**Background**

Chicken shops and market stalls roast birds in view of their customers and sell them hot. They need a free-standing, gas-fired chicken rotisserie oven that stands against a wall under an extraction hood. Demand rises and falls through the day, so it must also cook small batches sensibly.

**Goals**

- Roast at least 36 birds a load, each up to 1.8 kg and 160 mm across when trussed, within an hour.
- Roast a batch of six birds or fewer without heating or turning the rest.
- Keep the birds in view while they cook, and load them from the front.
- Hold the fat of a full load, up to 7 litres.
- Let parts that touch food or catch fat come out by hand for daily washing.
- Keep working, at reduced capacity, after one fault in the heating or turning.

**Constraints**

- Closed, it takes no more than 1,250 mm of wall and 700 mm of depth. The hood's edge is 2,150 mm above the floor.
- There is 900 mm of open floor in front and 500 mm at each end.
- Empty mass is at most 220 kg. Two people wheel it out over a level floor for cleaning.
- It must not tip in use. The wall behind can take a fixing.
- Natural gas arrives at 20 mbar through a hose with a male G3/4 end. The shut-off cock and governor are in the supply line, which gives at most 55 kW.
- Gas must shut off by itself if a flame dies. EN 203-1 applies.
- Electricity comes from a 230 V, 50 Hz socket.
- The oven lives among hot fat, steam and wet cleaning.
- We build 150 a year in a sheet-metal shop. Its press brake bends at most 1,250 mm.

---

**Fitting the birds into the bay**

A bird 160 mm across needs a little more than that between spits, so I take a pitch of 180 mm. Along the spit I allow 133 mm a bird. Eight spits of five give 40 birds.

Six spits of six would just make 36. But one more place adds 133 mm to a machine that is 1,126 mm wide over its fuse holders and knobs, and 1,259 mm is too wide. A second bank of spits behind the first, with its own burners, needs about 285 mm more from glass to burner face. That takes the depth from 554 to about 840 mm. So I use one upright bank, with the spits from 440 to 1,700 mm above the floor. The top one is a high lift for 9 kg of hot birds. It needs a broad, firm step 200 mm high, which leaves a lift to 1,500 mm. Whether the buyer accepts a step there has to be asked.

The chamber is 820 mm wide. The motors go in a column on its left and the gas in a column on its right, which keeps the body 480 mm deep.

**Eight small ovens in one box**

One large burner and one motor with a chain would be simpler, but then five birds need the heat of forty, and one fault stops everything. I give each spit its own burner, tap, motor, switch and fuse.

With 55 kW available, eight burners can have about 6 kW each. Five ceramic tiles of 160 x 68 mm make a glowing face 130 mm behind the spit. A 1.80 mm jet at 20 mbar passes about 2.54 mm² x 75 m/s x 0.88 = 0.168 litres a second, or 5.8 kW at 34.5 MJ/m³. That loads the tiles at 5,800 W / 544 cm² = 10.7 W/cm². Five birds need 9 kg x 3.4 kJ/kgK x 80 K / 3,600 s = 0.7 kW in the meat, 12% of the gas. I think that is reachable, but only roasting will prove it.

Burners above one another have a problem: the hot gas of each rises past the next. A folded reflector over each burner turns it away. All eight hook loosely over ledges, so they can grow, and the lower seven lift straight out.

The burner is a folded 304 box, 812 mm long. At 250 °C it grows 812 x 17e-6 x 230 = 3.2 mm. I fix it at the gas wall and let a tongue at its far end slide in a slot in the motor wall. It slides out past its own tap, so its neighbours' gas joints stay closed.

The taps sit on an upright steel manifold with a G3/4 socket at the back. Each has a thermocouple and a valve that closes when the flame dies. If the gas wall averages 120 K hotter than the manifold, which is clamped to it at the foot, it lifts the top burner about 1,432 x 17e-6 x 120 K = 3 mm, so each feed tube is an aluminium loop that can flex; its fatigue has to be worked out.

**A spit that lifts out**

The bar is 11.1 mm square 17-4PH stainless steel. Five birds weigh 88 N, spread over 665 mm of an 806 mm span. The moment is 44 N x (403 - 166) mm = 10,400 N mm. With the bar on its diagonal, its weakest way, that is 10,400 / 162 mm³ = 64 MPa. It sags about 3 mm.

The left end lies in a square socket with a funnel. The right end has a grooved collar in an open notch, which takes weight and end thrust. The cook lifts the grip, draws the spit 31 mm to the right and brings it out forward. A bronze bearing carries the coupling, so the motor's shaft takes about 44 N x 17 / 36 = 21 N of the 100 N it allows. The motor gives 6 N m, enough for 88 N hanging 68 mm off the axis.

Six forks grip the five birds. Their hubs number 7,200 a year, enough for investment casting with the square hole in place. Prongs are 3 mm wire, welded in. Wing screws let the forks come off by hand.

**Doors round the grips**

The grips stand 98 mm beyond the chamber wall and come out forward, so that wall can't run on to the front and carry a door's hinges. The right pane therefore hangs on a side wing, whose two arms pivot on a recessed gas column. The left pane pivots at the motor column. One door across the whole front would sweep nearly all of the 900 mm aisle; with two, the larger reach is 434 mm.

Each pane is 440 x 1,535 x 5 mm toughened glass and weighs 8.4 kg. It is bolted through silicone sleeves, so it never touches metal. The doors stand on their lower bushes with 5 mm to grow under the upper ones.

**Making 150 a year**

Nearly everything is 304 sheet of 0.9 to 3 mm, laser-cut and folded, because it meets fat and wet cloths. The walls are 1,630 mm tall below the eaves, too long for the brake, so their upright corners are welded or screwed to stock angle. Only short flanges are folded. The louvred side cover is punched. The plinth is powder-coated mild steel, away from food and heat.

Spit bars, collars and couplings are turned. Grips and handles are phenolic moulded over metal cores; knobs are injection-moulded glass-filled nylon. I buy the motors, taps, jets, thermocouples, tiles, glass, lamps, switches, castors and mineral wool. The wool, 25 mm thick, covers the motor wall and the back.

The carcass is welded on its deck, with the lamp header bolted in before the roof closes it. Plinth and castors follow, then manifold, taps and burners. The gas is leak-tested while the tap panel is still off. Motors, wiring, reflectors, pan, spits and doors come next, then the covers and knobs.

**Check against the brief**

- **Capacity:** met in number, 40 places at 180 mm pitch. Each place has 119 mm between fork hubs, so the fit of the largest birds is to be tested. If only four fit, 32 birds miss the 36, and the chamber must be widened.
- **One hour a load:** to be tested.
- **Small batches:** met. Up to five birds need one burner and motor, six need two.
- **View and front loading:** met. The left door opens 117 degrees and the right one 93.
- **Fat:** met. The pan holds 9.9 litres to the brim; 7 litres stand 26 mm deep in its 38 mm. Carrying it full is missed, because so wide a pan spills hot fat. It needs a drain cock, whose place and bore, and the vessel under it, have to be worked out.
- **Washing by hand:** partly missed. Spits, forks, seven reflectors, the notched support and the pan come out. Eight wing screws hold the support, because plain screws and nuts would keep it in, and the loose top reflector with it. With the support out, that reflector comes out too, tilted bottom first over the top coupling, which stands 15 mm into the chamber. The welded fat guides, and the bottom reflector, which is screwed in behind them, are wiped in place. Both must unhook by hand, the guides first; how they hook on has to be worked out.
- **One fault:** met for a burner, tap or motor. Each motor has its own fuse of 0.5 A, because a shorted motor would otherwise blow the shared one of 3.15 A and stop every spit. A short in a lamp or in the shared wiring still does that, until it is cleared and the fuse replaced. That misses the goal: the lamps need a fuse of their own, and a split of the shared wiring has to be worked out.
- **Closed size:** met, 1,126 x 554 x 1,930 mm over knobs, handles and eyes, within 1,250 x 700 mm and under the hood at 2,150 mm. With castor pedals swung outward it is 1,208 x 626 mm. Hose and cord are extra: behind the gas socket 700 - 578 = 122 mm is then left, and whether they bend within it has to be worked out.
- **Open floor:** met. The doors reach 434 mm forward, of 900 mm, and the right one about 300 mm past the body's side, of 500 mm. Changing a burner needs more than 812 mm at that side, so the oven must first be wheeled out.
- **Mass:** met, 194 kg of 220 kg. Four castors take 150 kg each; the push for two people is to be tested.
- **Tipping:** met only with a restraining cable from the two roof eyes to the wall. Free, I estimate that it tips at 8.4 degrees empty and 7.3 degrees loaded with the doors open. Tilted to 10 degrees, it then pulls the cable with less than 2,610 N x (tan 10° - tan 7.3°) = 126 N, and each eye takes 75 kg. It must be moved empty, on level floor. EN 60335-1 asks for 10 degrees, which it misses, so the castors must stand further apart, front to back. With pedals outward, 700 - 626 = 74 mm of depth is left for that; whether it is enough has to be worked out.
- **Gas:** inlet met. The total is about 46 kW, under 55 kW by calculation; combustion, flame failure and EN 203-1 are to be tested.
- **Electricity:** met, 8 x 15 + 2 x 80 = 280 W at 230 V.
- **Steam and wet cleaning:** to be tested. The stainless sheet suits it, and the switches and fuse holders are splash-proof types, IPX4, because plain ones have no splash rating. The louvres and air slots have none either, so the oven must be wiped, not hosed. Whether that suits the buyer's cleaning is a question for him.
- **Press brake:** met, the longest fold is 1,080 mm of 1,250 mm.

One weak spot is the spit's neck. Held by the grip alone, a full spit puts 88 N x 395 mm / 129 mm³ = 270 MPa in it, above the yield of 304 at about 205 MPa. A loaded spit must be carried by grip and point, with gloves, because the grips get hot too. Since someone will forget, the bar and collar are 17-4PH steel in condition H1150, which yields at about 725 MPa.

The model below doesn't yet have the drain cock, the guides and bottom reflector that unhook, the lamps' fuse and split wiring, or the castors further apart. All of them hold up its release.

design.py (build123d, millimetres) builds the pieces and their assembly, and ends with product, the parts list, where each made piece names the folder of its shop programs. Part 1 of 3:

FILE: design.py
"""Gas rotisserie with eight spits, eight ceramic burners and two glass doors."""
from math import acos, asin, atan2, cos, degrees, hypot, radians, sin, tan

from build123d import *


# Stock
FOIL, THIN, LIGHT, SHEET, THICK, PLATE, HEAVY = 0.46, 0.91, 1.21, 1.52, 1.9, 3.04, 6.35  # sheet gauges
INCH = 25.4
TUBE_R, TUBE_WALL = 3, 1.5  # corner radius and usual wall of tube
PILOT, FINE_PILOT = 3.2, 2.3  # for tapping screws: 4.2 in sheet of 1.5, and 2.9 in thinner sheet
CLEAR_M4, CLEAR_M5, CLEAR_M6, CLEAR_M8 = 4.5, 5.5, 6.6, 9

# Cabinet
WIDTH, DEPTH, HEIGHT = 1080, 480, 1930
SKIRT, PLINTH_H, DECK_Z = 53, 72, 247  # skirt of deck and roof
PLINTH_Z, EAVE_Z, CEILING = DECK_Z - SKIRT, HEIGHT - SKIRT, HEIGHT - LIGHT
WALL_H = EAVE_Z - DECK_Z  # longer than the brake, so upright corners are welded or screwed to posts
LIP, EAVE_LIP = 30, 60  # return lips under the deck and the roof
SIDE, REAR = WIDTH / 2 - SHEET, DEPTH - THIN  # inner faces of the side covers and the back
LEFT, RIGHT = -392, 428  # walls of the chamber
CHAMBER, MIDDLE = RIGHT - LEFT, (LEFT + RIGHT) / 2
POST, POST_WALL, HINGE_POST, HINGE_WALL, POST_GAUGE = 0.75 * INCH, 1.5, 1.5 * INCH, 4, 11  # legs and walls of the angles, and heel to screw line
SCREW_Z = [DECK_Z + 30 + 314 * i for i in range(6)]
COVER_GAP = 0.5
COLUMN_Y, SEAM_X, SEAM_SCREW_X, SEAM_LAP = 274, 478, 464, 24  # front of the gas column
FACE_Y = COLUMN_Y + SHEET
POST_Y = FACE_Y + SHEET
GAS_WALL_Y, WALL_FOOT_Y, WALL_FLANGE = 195, 30, 20
BASE_SCREWS = [(x, y) for x in (-390, -130, 130, 390) for y in (20 - DEPTH / 2, DEPTH / 2 - 20)]
FLUE, FLUE_PITCH, FLUE_Y = (120, 90), 132, (213, 375)  # exhaust openings in the roof
VENT, VENT_PITCH = (60, 6), 14  # air slots in the tap panel and the back
LOUVRE, LOUVRE_PITCH, LOUVRE_ROWS = (60, 12, 6), 16, 12  # they cool the motors and shed water
LOUVRES = [(y, z + LOUVRE_PITCH * i) for y in (215, 295, 375) for z in (290, 1660) for i in range(LOUVRE_ROWS)]
DRAIN_X, DRAIN_D = -462, 10  # lets water out of the motor column
SPLIT_Y, SPLIT_LAP = 110, 2  # the post between the fixed switch panel and the side cover
EYE_X, EYE_Z, EYE_D, EYE_BORE, EYE_THREAD = 480, HEIGHT - SKIRT / 2, 36, 20, 13  # M6 eyes for the restraining cable to the wall

# Insulation
WOOL, WOOL_PIN, WOOL_PIN_L, WOOL_WASHER, WASHER_FOIL = 25, 2.7, 28, 30, 0.5  # a pin has a foot as large as its washer
LINER_HOLE = (3, 12)  # the liner hangs on its top pins, and grows freely from the middle one
WALL_WOOL_Y, WALL_WOOL_Z = (44, 458), (260, 1855)
LINER_X, LINER_Z = (LEFT + 8, RIGHT - 8), (370, EAVE_Z - 4)
WALL_PINS = [(y, z) for y in (75, 410) for z in (350, 1070, 1790)]
BACK_PINS = [(MIDDLE + x, z) for z in (1810, 1120, 430) for x in (0, -340, 340)]

# Castors
CASTOR_X, CASTOR_Y = 486, (45, DEPTH - 45)
CASTOR_PLATE_W = 115
CASTOR_H, WHEEL_D, WHEEL_W, TREAD, TRAIL = 128, 100, 32, 6, 38
CASTOR_TOP, CASTOR_HOLES, CASTOR_T = (100, 85), (80, 60), 3
CASTOR_RACE, CASTOR_HUB, FORK_T, AXLE = 64, 37, 2.5, 10
AXLE_AT, PEDAL_AT = (-TRAIL, 0, WHEEL_D / 2 - CASTOR_H), (-58, 0, -23)

# Spits
PITCH, SPIT_Y = 180, 170
LEVELS = [440 + PITCH * i for i in range(8)]
SPIT, SPIT_TIP = INCH * 7 / 16, -406
SPIT_POINT, SPIT_PILOT_D, SPIT_PILOT_L = 6, 10.8, 16  # the round pilot carries the spit until its square finds the socket
SHANK_D, SHANK_PLAY, SHANK_L, CROSS_PIN, CROSS_PIN_AT = 11, 0.04, 21, (4, 18), 16  # the bar is pinned in its collar
COLLAR_X, COLLAR_D, GUARD_D, JOURNAL_D, FERRULE_D, TANG_D = 420, 22, 31, 16, 20, 12
JOURNAL_X, GUARD_T, COLLAR_REAM, COLLAR_DRILL = (424, 429), 3.5, SHANK_L + 1, SHANK_L + 2
GRIP_X, GRIP_L, GRIP_D, TANG_L = 446, 80, 26, 73
FLUTES, FLUTE_R, FLUTE_DEPTH = 10, 14, 0.8
SUPPORT_Y, SUPPORT_Z, SUPPORT_SCREW_Y, NOTCH = (120, 220), (360, 1800), 208, 30
FORK_X = [-308 + 133 * i for i in range(6)]
HUB_L, HUB_SQUARE, HUB_BORE, HUB_ARM, HUB_PAD = 14, 17.5, 11.8, 6, (11, 8)  # the pad carries the thread
PRONG_D, PRONG_HOLE, PRONG_SPAN, PRONG_REACH, PRONG_BEVEL = 3, 3.1, 40, 55, 60

# Drive
COUPLING_X, COUPLING_D, COUPLING_L = -429, INCH, 52
SOCKET, SOCKET_L, SOCKET_PILOT, SOCKET_PILOT_L, FUNNEL_D = 11.8, 17, 12.2, 30, 20
BEARING, BEARING_BORE, BEARING_PLAY, BEARING_SCREWS, COUPLING_JOURNAL = (60, 1.5 * INCH, INCH / 4), 25, 0.1, 44, 28
SHAFT_D, SHAFT_BORE, SHAFT_FLAT, SHAFT_L, SET_SCREW_AT = 8, 8.02, 3, 20, 9
BRACKET_W, BRACKET_H, BRACKET_RISE, BRACKET_FOOT = 90, 70, 35, 16
BRACKET_X, PAD_T = LEFT - SHEET - BRACKET_RISE, 4  # the pad keeps the bracket's heat from the gearbox
MOTOR_X = BRACKET_X - PAD_T
GEARBOX, MOTOR_HOLES = (76, 64, 22), (62, 50)
MOTOR_TABS = [(-8, -34, -58), (8, -34, -58), (20, 16, -52)]  # live, neutral and earth

# Burners; heights are from the spit's axis
TILE_Y, TILE_L, TILE_H, TILE_T, TILES = 300, 160, 68, 13, 5
PACKING, PACKING_FREE = 2, 3  # felt lies squeezed round, between and behind the tiles
TILE_PITCH = TILE_L + PACKING
BOX_Y = TILE_Y + TILE_T + PACKING
BOX_H, BOX_D, BOX_FLANGE = 54, 50, 52  # the height is the inner one
BOX_L = TILES * TILE_PITCH + PACKING
BOX_END = RIGHT + SHEET
BOX_X = BOX_END - BOX_L / 2
RETAINER_STEP, RETAINER_LIP = TILE_H / 2 + PACKING, 30
TILE_X = [(k - TILES // 2) * TILE_PITCH for k in range(TILES)]
RETAINER_SCREW_Z, RETAINER_SLOT, RETAINER_SLIT = 45, (6, 3.2), (2, 4)  # each tile has its own finger and screw, free to grow with heat
WINDOW_Y, WINDOW_H = (TILE_Y - 2.5, BOX_Y + BOX_D + 5), 2 * BOX_FLANGE + 3  # the burner slides through it
END_PLATE_H, END_SCREW_Z, TONGUE_Y, TONGUE_L = 138, 61, BOX_Y + BOX_D + 3.5, 18
BAFFLE_Y, BAFFLE_L = BOX_Y + 6, 760
VENTURI_Y, VENTURI_X, VENTURI_L, VENTURI_D, SPIGOT_D = 341, 346, 140, 1.5 * INCH, 36
THROAT_D, THROAT_L, MOUTH_D, MOUTH_L, EXIT_D = 26, 55, 35, 10, 33  # a throat of over 14 jet diameters draws all the air that the tiles need
RING_X, RING_L, RING_D, RING_BORE, RING_SCREW_AT = 469, 20, 1.875 * INCH, 38.4, 5
BRIDGE_Z, BRIDGE_W, JET_HOLE = (-52, 30), 32, 11.8  # the hole centres the jet by its hexagon
PROBE_Y = TILE_Y - 8  # the thermocouple's tip lies in the flame at the low rate too

# Gas rail
MANIFOLD, MANIFOLD_WALL, MANIFOLD_Y, MANIFOLD_Z = (2 * INCH, INCH), 2, 440, (290, 1740)
TAP_Y, TAP_L, TAP_PIPE, TAP_SCREWS, TAP_BACK, TAP_THREAD = 389, 56, 18, 35, 65, 9  # a burner slides out in front of its tap
TAP_FULL, TAP_LOW, TAP_PUSH, SPINDLE_D, SPINDLE_FLAT, SPINDLE_L, SPINDLE_FLAT_L = 90, 210, 3, 8, 2.5, 22, 12
TAP_FACE, TAP_LIFT, TAP_WINDOW = 534, 8, 50  # a tap is lowered onto its stub and screwed to its bracket; the panel only covers it
TAP_X, MANIFOLD_X = TAP_FACE - TAP_PIPE, TAP_FACE - MANIFOLD[0] / 2
TAP_BRACKET_Y, TAP_BRACKET_H = (TAP_Y - 11, MANIFOLD_Y), 52
FEED_D, FEED_SEAT, FEED_WALL = INCH * 5 / 16, 8, 1  # the stock tube for the 8 mm olives and nuts on the taps' M12x1 threads
CONE_D, CONE_ANGLE, FEED_IN = 9.5, 12, 6  # 24 degree seat to ISO 8434-1, series LL, for 8 mm tube
OLIVE_NOSE, OLIVE_L, NUT_REACH = 8.7, 6.5, 7
CONE_L, OLIVE_IN = [(CONE_D - d) / 2 / tan(radians(CONE_ANGLE)) for d in (FEED_SEAT, OLIVE_NOSE)]
FEED_END, FEED_R, FEED_RISE, FEED_RUN = TAP_L / 2 - FEED_IN, (TAP_Y - VENTURI_Y) / 2, 48, 16
STUB_DROP, STUB_R = 80, 18
HOLDER, HOLDER_Z, HOLDER_SCREW_Z, HOLDER_BORE, JET_TAP = 0.75 * INCH, (-36, TAP_L / 2), -28, 5, 7
JET_X, JET_D = TAP_X - HOLDER / 2, 1.8  # the jet for 6 kW of natural gas at 20 mbar
INLET_X, INLET_Z, INLET_L, INLET_HEX, INLET_NECK, INLET_SPIGOT, INLET_BORE = 502, 335, 52, 1.25 * INCH, 26, 22, 19  # the hexagon stands out of the back, for a 32 spanner
CAP_W, CAP_LEG, CAP_SCREW, CAP_SPAN, CAP_SLOT = 38, 36, 22, 18, (16, 8.4)
CAP_SLEEVE, CAP_BOLT_L = (8, 3.3), 16  # the lower cap is clamped; the upper one slides on sleeves as the wall grows
CAP_SCREWS = [(MANIFOLD_Y + s * CAP_SPAN / 2, z) for z in (MANIFOLD_Z[0] - CAP_SCREW, MANIFOLD_Z[1] + CAP_SCREW) for s in (-1, 1)]
TEST_Z, TEST_BOSS, TEST_THREAD = 530, (0.625 * INCH, 10), 9
INLET_THREAD, INLET_PITCH, INLET_TAP, INLET_DRILL = 26.44, 1.814, 18, 24  # G3/4 to ISO 228
TICK_R = (36, 43)

# Knobs; heights are from the tap's front plate
KNOB_D, KNOB_Z, KNOB_WALL, KNOB_BAR = 66, (10.5, 27, 45.5), 3, (54, 15)
CLIP_T, CLIP_L = 0.4, 8

# Reflectors and pan
REFLECTOR_Y, REFLECTOR_Z, REFLECTOR_SLOPE, REFLECTOR_HOOK = 261, (63, 108), 35, 13
TOP_REFLECTOR_Z = 185
LEDGE_L, LEDGE_W = 36, 18  # a reflector lies on a ledge at each wall and hooks over its rear end
HOOK_Y = TILE_Y - 3
HOOK_RISE = (HOOK_Y - REFLECTOR_Y) * tan(radians(REFLECTOR_SLOPE))
LEDGE_Z = [z + REFLECTOR_Z[1] + HOOK_RISE for z in LEVELS[:-1]] + [LEVELS[-1] + TOP_REFLECTOR_Z + HOOK_RISE]
SPLASH_Y, SPLASH_Z, SPLASH_SCREWS = 298, 311, (-310, 0, 310)
PAN_Y, PAN_H, PAN_LIP, PAN_PLAY = (10, 341), 38, (10, 15), 2  # the pan reaches under the shut panes
RAIL_W, RAIL_H = 12, 16  # rails over its rim keep it level as it is drawn out
GUIDE_Y, GUIDE_Z, GUIDE_OUT, GUIDE_DROP = (45, 297), 333, 24, 34

# Doors; x runs from the middle of the spine to the free edge, z from the middle of the pane
DOOR_Y, DOOR_Z, WING_Z, LEFT_OPEN, RIGHT_OPEN = 15, 1090.5, 265, 104, 29
PANE_W, PANE_H, PANE_T, PANE_X = 440, 1535, 5, 8.75
PANE_CORNER = 15  # the corners between the strips are cut off, to keep the glass clear of the hinge blocks
SPINE, SPINE_WALL, STILE_W, GASKET_T, GASKET_W = INCH / 2, 2.3, 71, 4, 54  # the gaskets only bed the pane; it hangs on its bolts
PANE_BOLTS, SPACER_D, PANE_HOLE, HANDLE_HOLE = [(32, -711), (32, 711)], 10, 14, 10
WASHER_T, LOCK_T = 1.6, 0.7
STRIP_SCREWS, STRIP_HOLE = (-732, -695, 0, 695, 732), 4.8  # M4, coarse clearance to ISO 273
WING_DROP, WING_W = DOOR_Z - PANE_H / 2 - WING_Z, 198
ARM, ARM_TAIL, PIN_D, PIN_OUT, PIN_L = (0.75 * INCH, 2.5 * INCH), 10, 8, 16.5, 80
PEG_D, PEG_AT = 12, 28  # a peg through each arm meets its lug
BLOCK, BLOCK_PIVOT, BLOCK_SCREWS, BLOCK_TAP, BLOCK_DRILL, BUSH_D, BUSH_T = (29, INCH, INCH / 2), 17, 12, 10, 11.5, 10, 1
BLOCK_PLATE = (40, 80)  # backs the motor wall at each hinge block
WING_X = 526.5
LEFT_PIVOT = (LEFT + BLOCK_PIVOT, DOOR_Y)
RIGHT_PIVOT = (WING_X + SPINE / 2 - ARM[0] / 2, FACE_Y - BLOCK_PIVOT)
DOOR_TOP = DOOR_Z + PANE_H / 2
BLOCK_OFF = BUSH_T + BLOCK[2] / 2
DOOR_PLAY = 5  # a door stands on its lower bush; its upper pin slides in the other as it grows with heat
DOOR_CLIP, DOOR_CLIP_GAP = (15.5, 0.4), 0.5  # under the lower block, it keeps the door from jumping as the machine is wheeled
LEFT_BLOCK_Z, RIGHT_BLOCK_Z = [(z - BLOCK_OFF, DOOR_TOP + DOOR_PLAY + BLOCK_OFF) for z in (DOOR_Z - PANE_H / 2, WING_Z)]
LUG_X, LUG_H, LUG_T, LUG_SCREW_X, LUG_GAP = (503, 556), 0.625 * INCH, 0.375 * INCH, 513, 2
LUG_Z = (WING_Z + ARM[1] + LUG_GAP + LUG_H / 2, DOOR_TOP - ARM[1] - LUG_GAP - LUG_H / 2)
HANDLE_X, HANDLE_SPAN, HANDLE_D, HANDLE_OUT, HANDLE_R = 410, 120, 20, 40, 20
CORE_D, CORE_STUD, CORE_THREAD = 5.4, 13, 11
STRIKE_W, STRIKE_H, STRIKE_GLUE = 28, 20, 0.5
MEET_X = (LEFT_PIVOT[0] + WING_X) / 2
MAGNET_D, MAGNET_T, MAGNET_SPAN, MAGNET_Z = 13, 4.5, 30, 1847
CATCH_PLATE, CATCH_X, CATCH_L, CATCH_SCREWS = (69, 39), 47.5, 217, 178
CATCH_Y = DOOR_Y + PANE_T / 2 + STRIKE_GLUE + THIN + MAGNET_T
BAR_Y = CATCH_Y + PLATE + INCH / 2

# Lamps and wiring
HEADER_Y, HEADER_Z, HEADER_TAB = (62, 160), 1859, 24
LAMP_X, LAMP_Y, LAMP_CUT, LAMP_SCREWS = (MIDDLE - 205, MIDDLE + 205), sum(HEADER_Y) / 2, (132, 56), 152
HEADER_BOLTS = [(LAMP_Y + s * 32, HEADER_Z + 13) for s in (-1, 1)]
LAMP_TABS = [(-20, 0, 42), (20, 0, 42), (0, 0, 42)]  # live, neutral and earth
SWITCH_Y, SWITCH_Z, FUSE_Z, WIRE_Z = 60, [*LEVELS, 1800], 330, 1908
MOTOR_FUSES = [(90, z - 40) for z in LEVELS]  # a shorted motor blows only its own
LOOM_Y, LEAD_R = SPIT_Y + 55, 9  # neutral and earth run up behind the motors, clear of their fans
GLAND_AT, TERMINAL_AT, EARTH_AT, PLUG_AT = (-465, 300), (-445, 400, 360), (-435, 300), (-465, 640, 18)
STAND_W, STAND_H, STAND_ROOF = 70, 160, 45  # the terminals stand clear of the deck, under a roof
TERMINAL_PITCH, TERMINAL_SCREWS, COVER_EARTH_AT, STUD_L = 10, 42, (SWITCH_Y, 290), 10

UP, DOWN = (Align.CENTER, Align.CENTER, Align.MIN), (Align.CENTER, Align.CENTER, Align.MAX)
CUT = Mode.SUBTRACT
X, Y, Z = Vector(1, 0, 0), Vector(0, 1, 0), Vector(0, 0, 1)


def at(point, axis, across=None):
    """A place at the point, with its z along the axis."""
    return Location(Plane(point, x_dir=across, z_dir=axis))


def panel(u0, u1, v0, v1, mode=Mode.ADD):
    with Locations(((u0 + u1) / 2, (v0 + v1) / 2)):
        Rectangle(abs(u1 - u0), abs(v1 - v0), mode=mode)


def discs(d, points, mode=Mode.ADD):
    with Locations(*points):
        Circle(d / 2, mode=mode)


def holes(d, points):
    discs(d, points, CUT)


def vents(points, rows):
    with Locations(*points), GridLocations(1, VENT_PITCH, 1, rows):
        SlotOverall(*VENT, mode=CUT)


def drilled(place, d, depth, opened=0, opened_depth=0):
    """A hole into the face at the place, with the drill's point, and the length that a tap or reamer opens."""
    point = d / 2 / tan(radians(59))
    with Locations(place):
        Cylinder(d / 2, depth, align=DOWN, mode=CUT)
        if opened:
            Cylinder(opened / 2, opened_depth, align=DOWN, mode=CUT)
        with Locations((0, 0, -depth)):
            Cone(0, d / 2, point, align=DOWN, mode=CUT)


def olive_seat(place):
    """The cone that closes an olive on its tube, in the face at the place."""
    with Locations(place):
        Cone(FEED_SEAT / 2, CONE_D / 2, CONE_L, align=DOWN, mode=CUT)


def folded(points, t):
    """Section of a folded sheet. The points follow one face, the metal lies on their left, the inside radius is t."""
    turns = [(b[0] - a[0]) * (c[1] - b[1]) - (b[1] - a[1]) * (c[0] - b[0]) for a, b, c in zip(points, points[1:], points[2:])]
    with BuildSketch() as section:
        with BuildLine():
            FilletPolyline(*points, radius=[2 * t if turn > 0 else t for turn in turns])
            offset(amount=t, side=Side.LEFT)
        make_face()
    return section.sketch


def profile(points, t, length, plane=Plane.YZ):
    """A folded sheet, as long to each side of the plane."""
    with BuildPart() as part:
        with BuildSketch(plane):
            add(folded(points, t))
        extrude(amount=length / 2, both=True)
    return part.part


def tray(length, width, height, t, front=(), back=()):
    """Floor on z = 0 and four walls, welded at the corners; front and back are the tips of lips on the long walls."""
    a, b = length / 2, width / 2
    with BuildPart() as part:
        add(profile([*front, (-b, height), (-b, 0), (b, 0), (b, height), *back], t, length))
        with BuildSketch(Plane.YZ.offset(a - 2 * t), Plane.YZ.offset(-a)):  # reliefs: only the walls run on to the corners
            Rectangle(2 * width, 4 * height)
            for side, lip in ((-1, front), (1, back)):
                panel(side * b, side * (b - t), 2 * t, height - 4 * t if lip else height, CUT)
        extrude(amount=2 * t, mode=CUT)
        add(profile([(-a, height), (-a, 0), (a, 0), (a, height)], t, width - 4 * t, Plane.XZ))
        with Locations((t / 2 - a, 0, 2 * t), (a - t / 2, 0, 2 * t)):
            Box(t, width - 2 * t - 0.4, height - (6 if front else 2) * t, align=UP)
    return part.part


def turned(*points):
    """A round piece about z, from its (radius, z) outline."""
    with BuildPart() as part:
        with BuildSketch(Plane.XZ):
            Polygon(*points, align=None)
        revolve(axis=Axis.Z)
    return part.part


def tube(w, h, wall, length):
    with BuildPart() as part:
        with BuildSketch():
            RectangleRounded(w, h, TUBE_R)
            offset(amount=-wall, kind=Kind.INTERSECTION, mode=CUT)
        extrude(amount=length)
    return part.part


def hexagon(across, z, height):
    with BuildSketch(Plane.XY.offset(z)) as section:
        RegularPolygon(across / 2, 6, major_radius=False)
    extrude(section.sketch, amount=height)


# ---- Base and carcass

def make_plinth():
    with BuildPart() as part:
        add(tray(WIDTH, DEPTH, PLINTH_H, THICK), rotation=(0, 180, 0))
        with BuildSketch():
            RectangleRounded(WIDTH - 140, DEPTH - 100, 20)
            with Locations(*BASE_SCREWS):
                Circle(CLEAR_M4 / 2)
        extrude(amount=-THICK, mode=CUT)
    return part.part


def make_castor_plate():
    outer = WIDTH / 2 - THICK - CASTOR_X
    with BuildPart() as part:
        with BuildSketch():
            panel(outer - CASTOR_PLATE_W, outer, THICK, DEPTH - THICK)
            with Locations((0, DEPTH / 2)):
                SlotOverall(260, 60, rotation=90, mode=CUT)
            with Locations(*[(0, y) for y in CASTOR_Y]), GridLocations(*CASTOR_HOLES, 2, 2):
                Circle(CLEAR_M8 / 2, mode=CUT)
        extrude(amount=HEAVY / 2, both=True)
    return part.part


def make_deck():
    lip = DEPTH / 2 - LIP
    with BuildPart() as part:
        add(tray(WIDTH, DEPTH, SKIRT, SHEET, [(-lip, SKIRT)], [(lip, SKIRT)]), rotation=(0, 180, 0))
        with Locations(*[(x, y, -SKIRT) for x, y in BASE_SCREWS]):
            Cylinder(PILOT / 2, 4 * SHEET, mode=CUT)
        with Locations((DRAIN_X, 0)):
            Hole(DRAIN_D / 2)
    return part.part

def make_roof():
    with BuildPart() as part:
        add(tray(WIDTH, DEPTH, SKIRT, LIGHT, [(EAVE_LIP - DEPTH / 2, SKIRT)], [(DEPTH / 2 - EAVE_LIP, SKIRT)]), rotation=(0, 180, 0))
        with BuildSketch():
            with Locations(*[(MIDDLE, y - DEPTH / 2) for y in FLUE_Y]), GridLocations(FLUE_PITCH, 1, 6, 1):
                RectangleRounded(*FLUE, 8)
        extrude(amount=-LIGHT, mode=CUT)
        with Locations((CATCH_X, BAR_Y - DEPTH / 2, -SKIRT)), GridLocations(CATCH_SCREWS, 1, 2, 1):
            Cylinder(CLEAR_M5 / 2, 4 * SHEET, mode=CUT)
        with Locations(*[at((s * EYE_X, DEPTH / 2, EYE_Z - HEIGHT), Y) for s in (-1, 1)]):
            Cylinder(CLEAR_M6 / 2, 4 * SHEET, mode=CUT)
    return part.part


def make_eave_plate():
    """Carries a wall on into the pocket over a lip of the roof, so that no flue gas reaches the columns."""
    with BuildPart() as part:
        with BuildSketch(Plane.YZ):
            panel(LIGHT, HEADER_Y[0] - COVER_GAP, EAVE_Z + LIGHT, CEILING - COVER_GAP)
            chamfer(vertices().group_by(Axis.X)[0], LIGHT)
        extrude(amount=SHEET / 2, both=True)
    return part.part

def chamber_wall(side):
    """A wall with its inner face on x = 0 and its metal toward the side. Its head stands between the roof's lips and ends in a flange."""
    with BuildPart() as part:
        with Locations((0, (SHEET + REAR) / 2)):
            add(profile([(side * WALL_FLANGE, CEILING), (0, CEILING), (0, DECK_Z)][::side], SHEET, REAR - SHEET, Plane.XZ))
        with BuildSketch(Plane.YZ):
            panel(0, HEADER_Y[0], EAVE_Z, HEIGHT)
            panel(DEPTH - HEADER_Y[0], DEPTH, EAVE_Z, HEIGHT)
            discs(CLEAR_M5, HEADER_BOLTS)
        extrude(amount=side * WALL_FLANGE, mode=CUT)
    return part.part


def make_motor_wall():
    with BuildPart() as part:
        add(chamber_wall(-1))
        with BuildSketch(Plane.YZ):
            with Locations(*[(0, z) for z in LEVELS]):
                with Locations((SPIT_Y, 0)):
                    Circle(BEARING_BORE / 2 + 1)
                    discs(CLEAR_M4, [(s * BEARING_SCREWS / 2, 0) for s in (-1, 1)])
                with Locations((TONGUE_Y - SHEET / 2, 0)):
                    Rectangle(SHEET + 0.6, 2 * RETAINER_STEP + 0.6)
            discs(10.2, [(LAMP_Y, WIRE_Z)])
            discs(CLEAR_M5, [(DOOR_Y + s * BLOCK_SCREWS / 2, z) for z in LEFT_BLOCK_Z for s in (-1, 1)])
        extrude(amount=-SHEET, mode=CUT)
    return part.part


def make_gas_wall():
    with BuildPart() as part:
        add(chamber_wall(1))
        with BuildSketch(Plane.YZ):
            panel(0, GAS_WALL_Y, GUIDE_Z, HEADER_Z)  # open at the front for the grips
            panel(0, WALL_FOOT_Y, DECK_Z, GUIDE_Z)
            panel(0, HEADER_Y[0], HEADER_Z, EAVE_Z)
            discs(CLEAR_M5, CAP_SCREWS)
            for z in LEVELS:
                panel(*WINDOW_Y, z - WINDOW_H / 2, z + WINDOW_H / 2)
                discs(PILOT, [(VENTURI_Y, z - END_SCREW_Z), (VENTURI_Y, z + END_SCREW_Z)])
                discs(6.4, [(PROBE_Y, z)])
                discs(CLEAR_M4, [(SUPPORT_SCREW_Y, z)])
        extrude(amount=SHEET, mode=CUT)
    return part.part


def make_motor_face():
    with BuildPart() as part:
        with BuildSketch(Plane.XZ):
            panel(-WIDTH / 2, LEFT, DECK_Z, EAVE_Z)
        extrude(amount=-SHEET)
    return part.part


def make_seam_strip():
    with BuildPart() as part:
        with BuildSketch(Plane.XZ):
            panel(BOX_END, SEAM_X, DECK_Z, CEILING - 2 * SHEET)
            holes(CLEAR_M4, [(SEAM_SCREW_X, z) for z in SCREW_Z])
        extrude(amount=-SHEET)
    return part.part


RIGHT_BLOCK_HOLES = [(RIGHT_PIVOT[0] + s * BLOCK_SCREWS / 2, z) for z in RIGHT_BLOCK_Z for s in (-1, 1)]
LUG_HOLES = [(LUG_SCREW_X, z) for z in LUG_Z]


def make_gas_face():
    with BuildPart() as part:
        with BuildSketch(Plane.XZ):
            panel(SEAM_X - SEAM_LAP, WIDTH / 2, DECK_Z, EAVE_Z)
            panel(SEAM_X - SEAM_LAP, SIDE - 2, EAVE_Z, CEILING)
            holes(PILOT, [(SEAM_SCREW_X, z) for z in SCREW_Z])
            holes(CLEAR_M5, RIGHT_BLOCK_HOLES)
            holes(CLEAR_M6, LUG_HOLES)
        extrude(amount=-SHEET)
    return part.part


def angle_post(leg_x, leg_y, wall):
    """Stock angle with its heel on the z axis."""
    with BuildPart() as part:
        with BuildSketch():
            panel(0, leg_x, 0, wall)
            panel(0, wall, 0, leg_y)
        extrude(amount=WALL_H)
    return part.part


POST_HOLES = [(point, axis, PILOT) for z in SCREW_Z for point, axis in (((POST_GAUGE, 0, z - DECK_Z), -Y), ((0, POST_GAUGE, z - DECK_Z), -X))]
HINGE_POST_HOLES = [((POST_GAUGE, 0, z - DECK_Z), -Y, 4) for z in SCREW_Z] + [  # M4
    ((0, SIDE - x, z - DECK_Z), -X, d) for d, points in ((CLEAR_M6, LUG_HOLES), (CLEAR_M5, RIGHT_BLOCK_HOLES)) for x, z in points]


def pierced(shape, rows, wall):
    """The shape with (point, axis, diameter) holes through one wall."""
    with BuildPart() as part:
        add(shape)
        for point, axis, d in rows:
            with Locations(at(point, axis)):
                Cylinder(d / 2, wall + 0.5, align=DOWN, mode=CUT)
    return part.part


def make_post():
    return pierced(angle_post(POST, POST, POST_WALL), POST_HOLES, POST_WALL)


def make_hinge_post():
    return pierced(angle_post(POST, HINGE_POST, HINGE_WALL), HINGE_POST_HOLES, HINGE_WALL)


COVER_Z = (DECK_Z + COVER_GAP, EAVE_Z - COVER_GAP)
SIDE_SCREWS = [(y, z) for y in (SPLIT_Y + POST_GAUGE, REAR - POST_GAUGE) for z in SCREW_Z]
COVER_Y = (SPLIT_Y + SPLIT_LAP + COVER_GAP, DEPTH)
PANEL_SCREWS = [(y, z) for y in (POST_Y + POST_GAUGE, REAR - POST_GAUGE) for z in SCREW_Z]
BACK_SCREWS = [(x, z) for x in (POST_GAUGE - SIDE, LEFT - SHEET - POST_GAUGE, BOX_END + POST_GAUGE, SIDE - POST_GAUGE) for z in SCREW_Z]
TAP_HOLES = [(TAP_Y, z + s * TAP_SCREWS / 2) for z in LEVELS for s in (-1, 1)]


def make_switch_panel():
    with BuildPart() as part:
        with BuildSketch(Plane.YZ):
            panel(SHEET + COVER_GAP, SPLIT_Y + SPLIT_LAP, COVER_Z[0], EAVE_Z)
            holes(20, [(SWITCH_Y, z) for z in SWITCH_Z])
            holes(12.5, [(SWITCH_Y, FUSE_Z), *MOTOR_FUSES])
        extrude(amount=-THIN)
    return part.part


def make_side_cover():
    length, width, height = LOUVRE
    with BuildPart() as part:
        with BuildSketch(Plane.YZ):
            panel(*COVER_Y, *COVER_Z)
            holes(CLEAR_M5, SIDE_SCREWS)
        extrude(amount=-THIN)
        for x, mode in ((-THIN, Mode.ADD), (0, CUT)):  # the hoods, open downward, and their undersides
            with Locations(*[at((x, y, z), Z, Y) for y, z in LOUVRES]):
                Wedge(length, height, width, height, 0, length - height, 0, align=(Align.CENTER, Align.MIN, Align.CENTER), mode=mode)
    return part.part


def make_back():
    with BuildPart() as part:
        with BuildSketch(Plane.XZ):
            panel(-SIDE, SIDE, *COVER_Z)
            holes(CLEAR_M5, BACK_SCREWS)
            holes(16.2, [GLAND_AT])
            holes(INLET_HEX + 8, [(INLET_X, INLET_Z)])
            holes(20, [(INLET_X, TEST_Z)])
            vents([(MIDDLE + 120 * i, GUIDE_Z) for i in range(-2, 3)], 4)
        extrude(amount=-THIN)
    return part.part


def make_liner():
    with BuildPart() as part:
        with BuildSketch(Plane.XZ):
            panel(*LINER_X, *LINER_Z)
            holes(LINER_HOLE[0], BACK_PINS[:1])
            with Locations(*BACK_PINS[1:3]):
                SlotOverall(*LINER_HOLE[::-1], mode=CUT)
            holes(LINER_HOLE[1], BACK_PINS[3:])
        extrude(amount=-FOIL)
    return part.part


def make_back_wool():
    with BuildPart() as part:
        with BuildSketch(Plane.XZ):
            panel(*LINER_X, *LINER_Z)
            holes(WOOL_PIN, BACK_PINS)
        extrude(amount=WOOL)
    return part.part


def make_wall_wool():
    with BuildPart() as part:
        with BuildSketch(Plane.YZ):
            panel(*WALL_WOOL_Y, *WALL_WOOL_Z)
            holes(WOOL_PIN, WALL_PINS)
            with Locations(*[(SPIT_Y, z) for z in LEVELS]):
                Rectangle(BRACKET_W + 2 * BRACKET_FOOT + 2, BRACKET_H + 2, mode=CUT)
            with Locations(*[(TONGUE_Y - SHEET / 2, z) for z in LEVELS]):
                Rectangle(2 * SHEET, 2 * RETAINER_STEP + 2, mode=CUT)
        extrude(amount=-WOOL)
    return part.part


def make_terminal_stand():
    with BuildPart() as part:
        add(profile([(-STAND_ROOF, STAND_H), (0, STAND_H), (0, 0), (WALL_FLANGE, 0)], SHEET, STAND_W, Plane.XZ))
        with Locations(*[at((0, 0, TERMINAL_AT[2] - DECK_Z + s * TERMINAL_SCREWS / 2), X) for s in (-1, 1)]):
            Cylinder(PILOT / 2, 4 * SHEET, mode=CUT)
    return part.part


TICKS = [[(TAP_Y - r * cos(radians(a)), z - r * sin(radians(a))) for r in TICK_R] for z in LEVELS for a in (0, TAP_FULL, TAP_LOW)]


def make_tap_panel():
    with BuildPart() as part:
        with BuildSketch(Plane.YZ):
            panel(POST_Y + COVER_GAP, DEPTH, *COVER_Z)
            holes(CLEAR_M5, PANEL_SCREWS)
            holes(TAP_WINDOW, [(TAP_Y, z) for z in LEVELS])
            vents([(y, z - PITCH / 2) for y in (330, 410) for z in LEVELS], 4)  # the burners' air
        extrude(amount=SHEET)
        with BuildSketch(Plane.YZ.offset(SHEET)):  # engraved ticks: shut, full flame, low flame
            for ends in TICKS:
                SlotArc(Edge.make_line(*ends), 0.3)
        extrude(amount=-0.3, mode=CUT)
    return part.part


def make_pan_stop():
    """Stands behind the pan, and reaches over its rim to carry the bottom reflector."""
    front, shelf, screws = SPLASH_Y + THIN - PAN_Y[1], PAN_H + 6, SPLASH_Z - DECK_Z
    with BuildPart() as part:
        add(profile([(front, screws + 11), (front, shelf), (0, shelf), (0, 0), (WALL_FLANGE, 0)], SHEET, CHAMBER - 2))
        with Locations(*[at((x, front, screws), Y) for x in SPLASH_SCREWS]):
            Cylinder(PILOT / 2, 4 * SHEET, mode=CUT)
    return part.part


def make_ledge():
    return profile([(LEDGE_W, 0), (0, 0), (0, -LEDGE_W)], SHEET, LEDGE_L, Plane.XZ)


def make_header():
    half, rise, end = (HEADER_Y[1] - HEADER_Y[0]) / 2, CEILING - COVER_GAP - HEADER_Z, CHAMBER / 2
    with BuildPart() as part:
        add(profile([(-half, rise), (-half, 0), (half, 0), (half, rise)], LIGHT, CHAMBER - 4 * LIGHT))
        add(profile([(-end, HEADER_TAB), (-end, 0), (end, 0), (end, HEADER_TAB)], LIGHT, 2 * half - 4 * LIGHT, Plane.XZ))
        with Locations(*[at((0, y - LAMP_Y, z - HEADER_Z), X) for y, z in HEADER_BOLTS]):
            Cylinder(CLEAR_M5 / 2, CHAMBER, mode=CUT)
        with BuildSketch():
            with Locations(*[(x - MIDDLE, 0) for x in LAMP_X]):
                RectangleRounded(*LAMP_CUT, 3)
                with GridLocations(LAMP_SCREWS, 1, 2, 1):
                    Circle(CLEAR_M4 / 2)
        extrude(amount=LIGHT, mode=CUT)
    return part.part


def make_spit_support():
    with BuildPart() as part:
        with BuildSketch(Plane.YZ):
            panel(*SUPPORT_Y, *SUPPORT_Z)
            for z in LEVELS:  # the collar is lifted from its seat into the slot, and leaves forward
                panel(SUPPORT_Y[0], SPIT_Y + NOTCH / 2, z + 3, z + 3 + NOTCH, CUT)
                with Locations((SPIT_Y, z + 5)):
                    SlotCenterToCenter(10, JOURNAL_D + 0.3, rotation=90, mode=CUT)
            fillet([v for v in vertices() if v.X < SPIT_Y - JOURNAL_D or v.X > SPIT_Y + JOURNAL_D / 2 + 1], 4)
            holes(4, [(SUPPORT_SCREW_Y, z) for z in LEVELS])  # M4, for wing screws
        extrude(amount=-PLATE)
    return part.part


# ---- Reflectors and pan

HOOD = [(REFLECTOR_Y, REFLECTOR_Z[0]), (TILE_Y - THIN - 0.55, TILE_H / 2)]  # the slope over a burner


def reflector(top):
    """Hooks loosely over two ledges, free to grow with heat."""
    return profile([(HOOK_Y, top + HOOK_RISE - REFLECTOR_HOOK), (HOOK_Y, top + HOOK_RISE), (REFLECTOR_Y, top), *HOOD], THIN, CHAMBER - 8)


def make_reflector():
    return reflector(REFLECTOR_Z[1])


def make_top_reflector():
    return reflector(TOP_REFLECTOR_Z)


def make_bottom_reflector():
    top, face = LEVELS[0] - WINDOW_H / 2 - SPLASH_Z, 20
    with BuildPart() as part:
        add(profile([(face + 12, top), (face, top), (face, 29), (0, 14), (0, -14)], THIN, CHAMBER - 2))
        with Locations(*[at((x, 0, 0), Y) for x in SPLASH_SCREWS]):
            Cylinder(CLEAR_M4 / 2, 4 * THIN, mode=CUT)
    return part.part


def make_drip_guide():
    return profile([(GUIDE_OUT, -GUIDE_DROP), (0, 0), (0, -22)], THIN, GUIDE_Y[1] - GUIDE_Y[0], Plane.XZ)


def make_pan_rail():
    return profile([(0, RAIL_H), (0, 0), (RAIL_W, 0)], SHEET, GUIDE_Y[1] - GUIDE_Y[0], Plane.XZ)


def make_drip_pan():
    depth = PAN_Y[1] - PAN_Y[0]
    return tray(CHAMBER - 2 * PAN_PLAY, depth, PAN_H, THIN, [(-depth / 2 - PAN_LIP[0], PAN_H - PAN_LIP[1])])


# ---- Burners

def make_burner_box():
    h, back = BOX_H / 2, BOX_D - LIGHT
    with BuildPart() as part:
        add(profile([(0, BOX_FLANGE), (0, h), (back, h), (back, -h), (0, -h), (0, -BOX_FLANGE)], LIGHT, BOX_L))
        with Locations(*[at((x, 0, s * RETAINER_SCREW_Z), Y) for x in TILE_X for s in (-1, 1)]):
            Cylinder(FINE_PILOT / 2, 4 * THIN, mode=CUT)
    return part.part


def make_baffle():
    h = BOX_H / 2
    with BuildPart() as part:
        add(profile([(12, h), (0, h), (0, -h), (12, -h)], THIN, BAFFLE_L))
        with BuildSketch(Plane.XZ):
            with GridLocations(50, 1, 15, 1):
                SlotOverall(32, 14, rotation=90)
        extrude(amount=-THIN, mode=CUT)
    return part.part


def make_burner_cap():
    """Shuts the far end; its tongue slides in the motor wall as the box grows with heat."""
    return profile([(0, TILE_Y), (0, TONGUE_Y), (-TONGUE_L, TONGUE_Y)], SHEET, 2 * RETAINER_STEP, Plane.XY)


def make_burner_plate():
    with BuildPart() as part:
        with BuildSketch(Plane.YZ):
            panel(WINDOW_Y[0] - VENTURI_Y, WINDOW_Y[1] + 4 - VENTURI_Y, -END_PLATE_H / 2, END_PLATE_H / 2)
            fillet(vertices(), 4)
            holes(SPIGOT_D + 0.3, [(0, 0)])
            holes(CLEAR_M4, [(0, -END_SCREW_Z), (0, END_SCREW_Z)])
        extrude(amount=SHEET)
    return part.part


def make_retainer():
    with BuildPart() as part:
        add(profile([(TILE_Y - BOX_Y, RETAINER_LIP), (TILE_Y - BOX_Y, RETAINER_STEP), (0, RETAINER_STEP), (0, BOX_FLANGE)], THIN, BOX_L - 1))
        with BuildSketch(Plane.XZ):
            with Locations(*[(x, RETAINER_SCREW_Z) for x in TILE_X]):
                SlotOverall(*RETAINER_SLOT)
            with Locations(*[(x + TILE_PITCH / 2, 0) for x in TILE_X[:-1]]):
                Rectangle(RETAINER_SLIT[0], 2 * (RETAINER_STEP + RETAINER_SLIT[1]))
        extrude(amount=BOX_D, mode=CUT)
    return part.part


SPIGOT_L = BOX_END + SHEET - VENTURI_X
THROAT_Z = VENTURI_L - MOUTH_L - THROAT_L


def make_venturi():
    r, spigot, throat = VENTURI_D / 2, SPIGOT_D / 2, THROAT_D / 2
    return turned((EXIT_D / 2, 0), (spigot, 0), (spigot, SPIGOT_L), (r, SPIGOT_L), (r, VENTURI_L), (MOUTH_D / 2, VENTURI_L), (throat, VENTURI_L - MOUTH_L), (throat, THROAT_Z))


def make_air_ring():
    with BuildPart() as part:
        Cylinder(RING_D / 2, RING_L, align=UP)
        Hole(RING_BORE / 2)
        with Locations(at((RING_D / 2, 0, RING_SCREW_AT), X)):
            Cylinder(2, RING_D / 4, align=DOWN, mode=CUT)  # M4
    return part.part


def make_jet_bridge():
    """Spans the venturi's mouth and carries the jet on its axis."""
    (low, high), reach = BRIDGE_Z, JET_X - BOX_END - SHEET
    with BuildPart() as part:
        add(profile([(0, low), (reach, low), (reach, high), (0, high)], THICK, BRIDGE_W, Plane.XZ))
        with BuildSketch(Plane.YZ.offset(reach)):
            discs(JET_HOLE, [(0, 0)])
            discs(CLEAR_M5, [(0, HOLDER_SCREW_Z)])
        extrude(amount=-THICK, mode=CUT)
    return part.part

def make_tile():
    with BuildPart() as part:
        with BuildSketch(Plane.XZ):
            Rectangle(TILE_L, TILE_H)
            with Locations((-2.25, -2.25), (2.25, 2.25)), GridLocations(9, 9, 17, 6):
                RegularPolygon(1.5, 4, mode=CUT)
        extrude(amount=-TILE_T)
    return part.part


def make_packing():
    with BuildPart() as part:
        with BuildSketch(Plane.XZ):
            Rectangle(BOX_L, 2 * RETAINER_STEP)
            with GridLocations(TILE_PITCH, 1, TILES, 1):
                Rectangle(TILE_L - 6, BOX_H, mode=CUT)
        extrude(amount=TILE_T + PACKING - 1)
        with BuildSketch(Plane.XZ.offset(PACKING_FREE)):
            with GridLocations(TILE_PITCH, 1, TILES, 1):
                Rectangle(TILE_L, TILE_H)
        extrude(amount=TILE_T, mode=CUT)
    return part.part


# ---- Gas rail

STUB_REACH = MANIFOLD_Y - INCH / 2 + 2 * MANIFOLD_WALL - TAP_Y
MANIFOLD_HOLES = [((TAP_X - MANIFOLD_X, -INCH / 2, z - STUB_DROP - MANIFOLD_Z[0]), -Y, FEED_SEAT) for z in LEVELS] + [
    ((INLET_X - MANIFOLD_X, INCH / 2, z - MANIFOLD_Z[0]), Y, d) for z, d in ((TEST_Z, 8), (INLET_Z, INLET_SPIGOT + 0.5))]

def make_manifold():
    return pierced(tube(*MANIFOLD, MANIFOLD_WALL, MANIFOLD_Z[1] - MANIFOLD_Z[0]), MANIFOLD_HOLES, MANIFOLD_WALL)


def make_manifold_cap():
    """Shuts an end of the manifold, and fixes it to the gas wall."""
    with BuildPart() as part:
        add(profile([(0, CAP_LEG), (0, 0), (TAP_FACE + PLATE - BOX_END, 0)], PLATE, CAP_W, Plane.XZ))
        with BuildSketch(Plane.YZ):
            with Locations((0, CAP_SCREW)), GridLocations(CAP_SPAN, 1, 2, 1):
                SlotOverall(*CAP_SLOT, rotation=90)
        extrude(amount=PLATE, mode=CUT)
    return part.part


def make_tap_bracket():
    """Welded to the manifold in one jig with the stubs; its wide holes let the tap lie where its olive puts it."""
    with BuildPart() as part:
        with BuildSketch(Plane.YZ):
            panel(TAP_BRACKET_Y[0] - TAP_Y, TAP_BRACKET_Y[1] - TAP_Y, -TAP_BRACKET_H / 2, TAP_BRACKET_H / 2)
            fillet(vertices(), 4)
            holes(CLEAR_M5, [(0, s * TAP_SCREWS / 2) for s in (-1, 1)])
            with Locations((0, TAP_LIFT / 2 - 1)):
                SlotCenterToCenter(TAP_LIFT - 2, SPINDLE_D + 5, rotation=90, mode=CUT)
        extrude(amount=THICK)
    return part.part


def make_test_boss():
    return ring(8, *TEST_BOSS)  # M8x1


def pipe(path):
    with BuildPart() as part:
        with BuildSketch(Plane(path @ 0, z_dir=path % 0)):
            Circle(FEED_D / 2)
            Circle(FEED_D / 2 - FEED_WALL, mode=CUT)
        sweep(path=path)
    return part.part


def make_stub():
    """From the manifold up into a tap."""
    with BuildLine(Plane.YZ) as path:
        FilletPolyline((0, -FEED_END), (0, -STUB_DROP), (STUB_REACH, -STUB_DROP), radius=STUB_R)
    return pipe(path.wire())


def make_feed_tube():
    """From a tap to its jet holder by a level loop, which gives as the hot wall lifts the burner."""
    top, back = FEED_RISE + FEED_R, -FEED_R - FEED_RUN
    with BuildLine() as path:
        for y in (0, -2 * FEED_R):
            FilletPolyline((0, y, FEED_END), (0, y, top), (back, y, top), radius=FEED_R)
        ThreePointArc((back, 0, top), (back - FEED_R, -FEED_R, top), (back, -2 * FEED_R, top))
    return pipe(path.wire())


INLET_NECK_L, INLET_TAPER, INLET_CORE, INLET_ROUND = 14, 5, INCH * 31 / 32, 37


def make_inlet_socket():
    bore, spigot, neck, r = INLET_BORE / 2, INLET_SPIGOT / 2, INLET_NECK / 2, INLET_ROUND / 2
    with BuildPart() as part:
        hexagon(INLET_HEX, -MANIFOLD_WALL, INLET_L + MANIFOLD_WALL)
        add(turned((bore, -MANIFOLD_WALL), (spigot, -MANIFOLD_WALL), (spigot, 0), (neck, 0), (neck, INLET_NECK_L - INLET_TAPER), (r, INLET_NECK_L), (r, INLET_L), (bore, INLET_L)), mode=Mode.INTERSECT)
        drilled(Pos(0, 0, INLET_L), INLET_CORE, INLET_DRILL, INLET_THREAD, INLET_TAP)
    return part.part


HOLDER_ROUND, HOLDER_RELIEF = 28, (10.4, 2.5)
HOLDER_SHOULDER = HOLDER_Z[1] - TAP_THREAD - HOLDER_RELIEF[1]


def make_jet_holder():
    (tail, top), (neck, neck_l), r = HOLDER_Z, HOLDER_RELIEF, HOLDER_ROUND / 2
    with BuildPart() as part:
        with Locations((0, 0, top)):
            Box(HOLDER, HOLDER, top - tail, align=DOWN)
        add(turned((0, tail), (r, tail), (r, HOLDER_SHOULDER), (neck / 2, HOLDER_SHOULDER), (neck / 2, HOLDER_SHOULDER + neck_l), (6, HOLDER_SHOULDER + neck_l), (6, top - 0.5), (5.5, top), (0, top)), mode=Mode.INTERSECT)  # M12x1
        drilled(Pos(0, 0, top), FEED_SEAT, FEED_IN)
        olive_seat(Pos(0, 0, top))
        drilled(Pos(0, 0, top), HOLDER_BORE, top)
        drilled(at((HOLDER / 2, 0, 0), X), 7, HOLDER / 2 + 2, 8, JET_TAP)  # M8x1
        with Locations(at((0, 0, HOLDER_SCREW_Z), X)):
            Cylinder(CLEAR_M5 / 2, HOLDER, mode=CUT)
    return part.part


def make_knob():
    (rim, face, top), r = KNOB_Z, KNOB_D / 2
    with BuildPart() as part:
        with Locations((0, 0, rim)):
            Cone(r, r - 1.5, face - rim, align=UP)
        fillet(part.edges().group_by(Axis.Z)[-1], 4)
        with Locations((0, 0, rim)):
            Cone(r - KNOB_WALL, r - KNOB_WALL - 1.5, face - rim - KNOB_WALL, align=UP, mode=CUT)
        with BuildSketch(Plane.XY.offset(face - 1)):
            SlotOverall(*KNOB_BAR)
        extrude(amount=top - face + 1, taper=2)
        fillet(part.edges().group_by(Axis.Z)[-1], 2.5)
        with Locations((0, 0, SPINDLE_L - CLIP_L)):
            Cone(6.3, 6.5, face - KNOB_WALL - SPINDLE_L + CLIP_L, align=UP)
        with BuildSketch(Plane.XY.offset(face - KNOB_WALL)):  # the bar is cored out
            SlotOverall(KNOB_BAR[0] - 2 * KNOB_WALL, KNOB_BAR[1] - 2 * KNOB_WALL + 1)
            Circle(6.5, mode=CUT)
        extrude(amount=top - face + 0.5, taper=1, mode=CUT)
        with BuildSketch(Plane.XY.offset(SPINDLE_L)):  # and so is the hub
            Circle(3.5)
            panel(SPINDLE_FLAT, 4, -3, 3, CUT)
        extrude(amount=top - KNOB_WALL + 0.5 - SPINDLE_L, taper=1, mode=CUT)
        with Locations((0, 0, SPINDLE_L)):  # seat of the spring clip for an 8 mm D spindle
            Cylinder(SPINDLE_D / 2 + CLIP_T, CLIP_L, align=DOWN, mode=CUT)
        with BuildSketch(Plane.XY.offset(SPINDLE_L)):
            panel(SPINDLE_FLAT + CLIP_T, SPINDLE_D / 2 + 0.7, -3.6, 3.6)
        extrude(amount=1 - CLIP_L, taper=0.6)
        with BuildSketch(Plane.XY.offset(top)):  # pointer
            with Locations((16, 0)):
                SlotOverall(12, 1.6)
        extrude(amount=-0.5, mode=CUT)
    return part.part


# ---- Spits and drive; z runs along the spit

SPIT_L, SPIT_NOSE, SPIT_ROUND = COLLAR_X - SPIT_TIP, 2, 16.5
POINT_OUTLINE = [(SPIT_NOSE / 2, 0), (SPIT_PILOT_D / 2, SPIT_POINT), (SPIT_PILOT_D / 2, SPIT_PILOT_L), (SPIT_ROUND / 2, SPIT_PILOT_L + (SPIT_ROUND - SPIT_PILOT_D) / 2)]


def make_spit():
    r, shank, end = SPIT_ROUND / 2, (SHANK_D - SHANK_PLAY) / 2, SPIT_L + SHANK_L
    with BuildPart() as part:
        Box(SPIT, SPIT, end, align=UP)
        add(turned((0, 0), *POINT_OUTLINE, (r, SPIT_L), (shank, SPIT_L), (shank, end - 0.5), (shank - 0.5, end), (0, end)), mode=Mode.INTERSECT)
        with Locations(at((0, 0, SPIT_L + CROSS_PIN_AT), X)):
            Cylinder(CROSS_PIN[0] / 2, SPIT, mode=CUT)
    return part.part


COLLAR_OUTLINE = [(d / 2, x - COLLAR_X) for d, x in (
    (COLLAR_D, COLLAR_X), (COLLAR_D, JOURNAL_X[0]), (JOURNAL_D, JOURNAL_X[0]), (JOURNAL_D, JOURNAL_X[1]), (GUARD_D, JOURNAL_X[1]), (GUARD_D, JOURNAL_X[1] + GUARD_T),
    (FERRULE_D, JOURNAL_X[1] + GUARD_T), (FERRULE_D, GRIP_X), (TANG_D + 2, GRIP_X), (TANG_D, GRIP_X + 1), (TANG_D, GRIP_X + TANG_L))]
COLLAR_L = COLLAR_OUTLINE[-1][1]


def collar_blank():
    return turned((0, 0), *COLLAR_OUTLINE, (0, COLLAR_L))


def make_collar():
    with BuildPart() as part:
        add(collar_blank())
        drilled(at((0, 0, 0), -Z), SHANK_D - 0.2, COLLAR_DRILL, SHANK_D, COLLAR_REAM)
        with Locations(at((0, 0, CROSS_PIN_AT), X)):
            Cylinder(CROSS_PIN[0] / 2, FERRULE_D + 1, mode=CUT)
    return part.part


def make_grip():
    with BuildPart() as part:
        with BuildSketch(Plane.XZ):
            with BuildLine():
                ThreePointArc((FERRULE_D / 2 + 0.5, 0), (GRIP_D / 2, 0.7 * GRIP_L), (GRIP_D / 2 - 0.5, GRIP_L - 0.5))
                Polyline((GRIP_D / 2 - 0.5, GRIP_L - 0.5), (0, GRIP_L), (0, TANG_L), (TANG_D / 2, TANG_L), (TANG_D / 2, 1), (TANG_D / 2 + 1, 0), (FERRULE_D / 2 + 0.5, 0))
            make_face()
            fillet(vertices().sort_by(Axis.X)[-1], 2.5)
        revolve(axis=Axis.Z)
        with PolarLocations(GRIP_D / 2 - FLUTE_DEPTH + FLUTE_R, FLUTES, start_angle=180 / FLUTES):  # a land lies on each side of the mould's parting
            Cylinder(FLUTE_R, GRIP_L, align=UP, mode=CUT)
    return part.part


PRONG_AT = [(s * PRONG_SPAN / 2 * cos(radians(45)), -s * PRONG_SPAN / 2 * sin(radians(45))) for s in (-1, 1)]


def hub_casting():
    with BuildPart() as part:
        with BuildSketch():
            Rectangle(HUB_SQUARE, HUB_SQUARE)
            SlotCenterToCenter(PRONG_SPAN, HUB_ARM, rotation=-45)
            fillet([v for v in vertices() if hypot(v.X, v.Y) < HUB_SQUARE], 1.5)
            panel(0, HUB_PAD[0], -HUB_PAD[1] / 2, HUB_PAD[1] / 2)
            RectangleRounded(HUB_BORE, HUB_BORE, 0.5, mode=CUT)
        extrude(amount=HUB_L / 2, both=True)
    return part.part


def make_fork_hub():
    with BuildPart() as part:
        add(hub_casting())
        with Locations(*PRONG_AT):
            Hole(PRONG_HOLE / 2)
        with Locations(at((HUB_PAD[0], 0, 0), X)):
            Cylinder(2, HUB_PAD[0], align=DOWN, mode=CUT)  # M4
    return part.part


def prong(start, start_bevel):
    """Wire with its points cut on the slant."""
    r, slant = PRONG_D / 2, [tan(radians(a)) * PRONG_D for a in (start_bevel, PRONG_BEVEL)]
    with BuildPart() as part:
        with BuildSketch(Plane.XZ):
            Polygon((-2 * r, start + slant[0]), (2 * r, start - slant[0]), (2 * r, PRONG_REACH + slant[1]), (-2 * r, PRONG_REACH - slant[1]), align=None)
        extrude(amount=PRONG_D, both=True)
        Cylinder(r, 3 * PRONG_REACH, mode=Mode.INTERSECT)
    return part.part


def make_double_prong():
    return prong(-PRONG_REACH, PRONG_BEVEL)


def make_single_prong():
    return prong(-HUB_L / 2, 0)


def make_coupling():
    r, journal, shoulder = COUPLING_D / 2, (BEARING_BORE - BEARING_PLAY) / 2, COUPLING_L - COUPLING_JOURNAL
    with BuildPart() as part:
        add(turned((0, 0), (r - 0.5, 0), (r, 0.5), (r, shoulder - 0.5), (journal, shoulder), (journal, COUPLING_L - 0.5), (journal - 0.5, COUPLING_L), (FUNNEL_D / 2, COUPLING_L), (0, COUPLING_L - FUNNEL_D / 2)))
        drilled(Pos(0, 0, COUPLING_L), SOCKET_PILOT, SOCKET_PILOT_L)
        Hole(SHAFT_BORE / 2)
        with Locations((0, 0, COUPLING_L)):
            Box(SOCKET, SOCKET, SOCKET_L, align=DOWN, mode=CUT)
        with Locations(at((r, 0, SET_SCREW_AT), X)):
            Cylinder(2.5, r, align=DOWN, mode=CUT)  # M5
    return part.part


def make_drive_bearing():
    """Carries the coupling and the spit's weight, and shuts the hole in the motor wall."""
    with BuildPart() as part:
        Box(*BEARING, align=DOWN)
        Hole(BEARING_BORE / 2)
        with GridLocations(BEARING_SCREWS, 1, 2, 1):
            Hole(2)  # M4
    return part.part


def make_motor_pad():
    with BuildPart() as part:
        with BuildSketch():
            RectangleRounded(*GEARBOX[:2], 6)
            Circle(COUPLING_D / 2 + 2, mode=CUT)
            with GridLocations(*MOTOR_HOLES, 2, 2):
                Circle(CLEAR_M4 / 2, mode=CUT)
        extrude(amount=PAD_T)
    return part.part
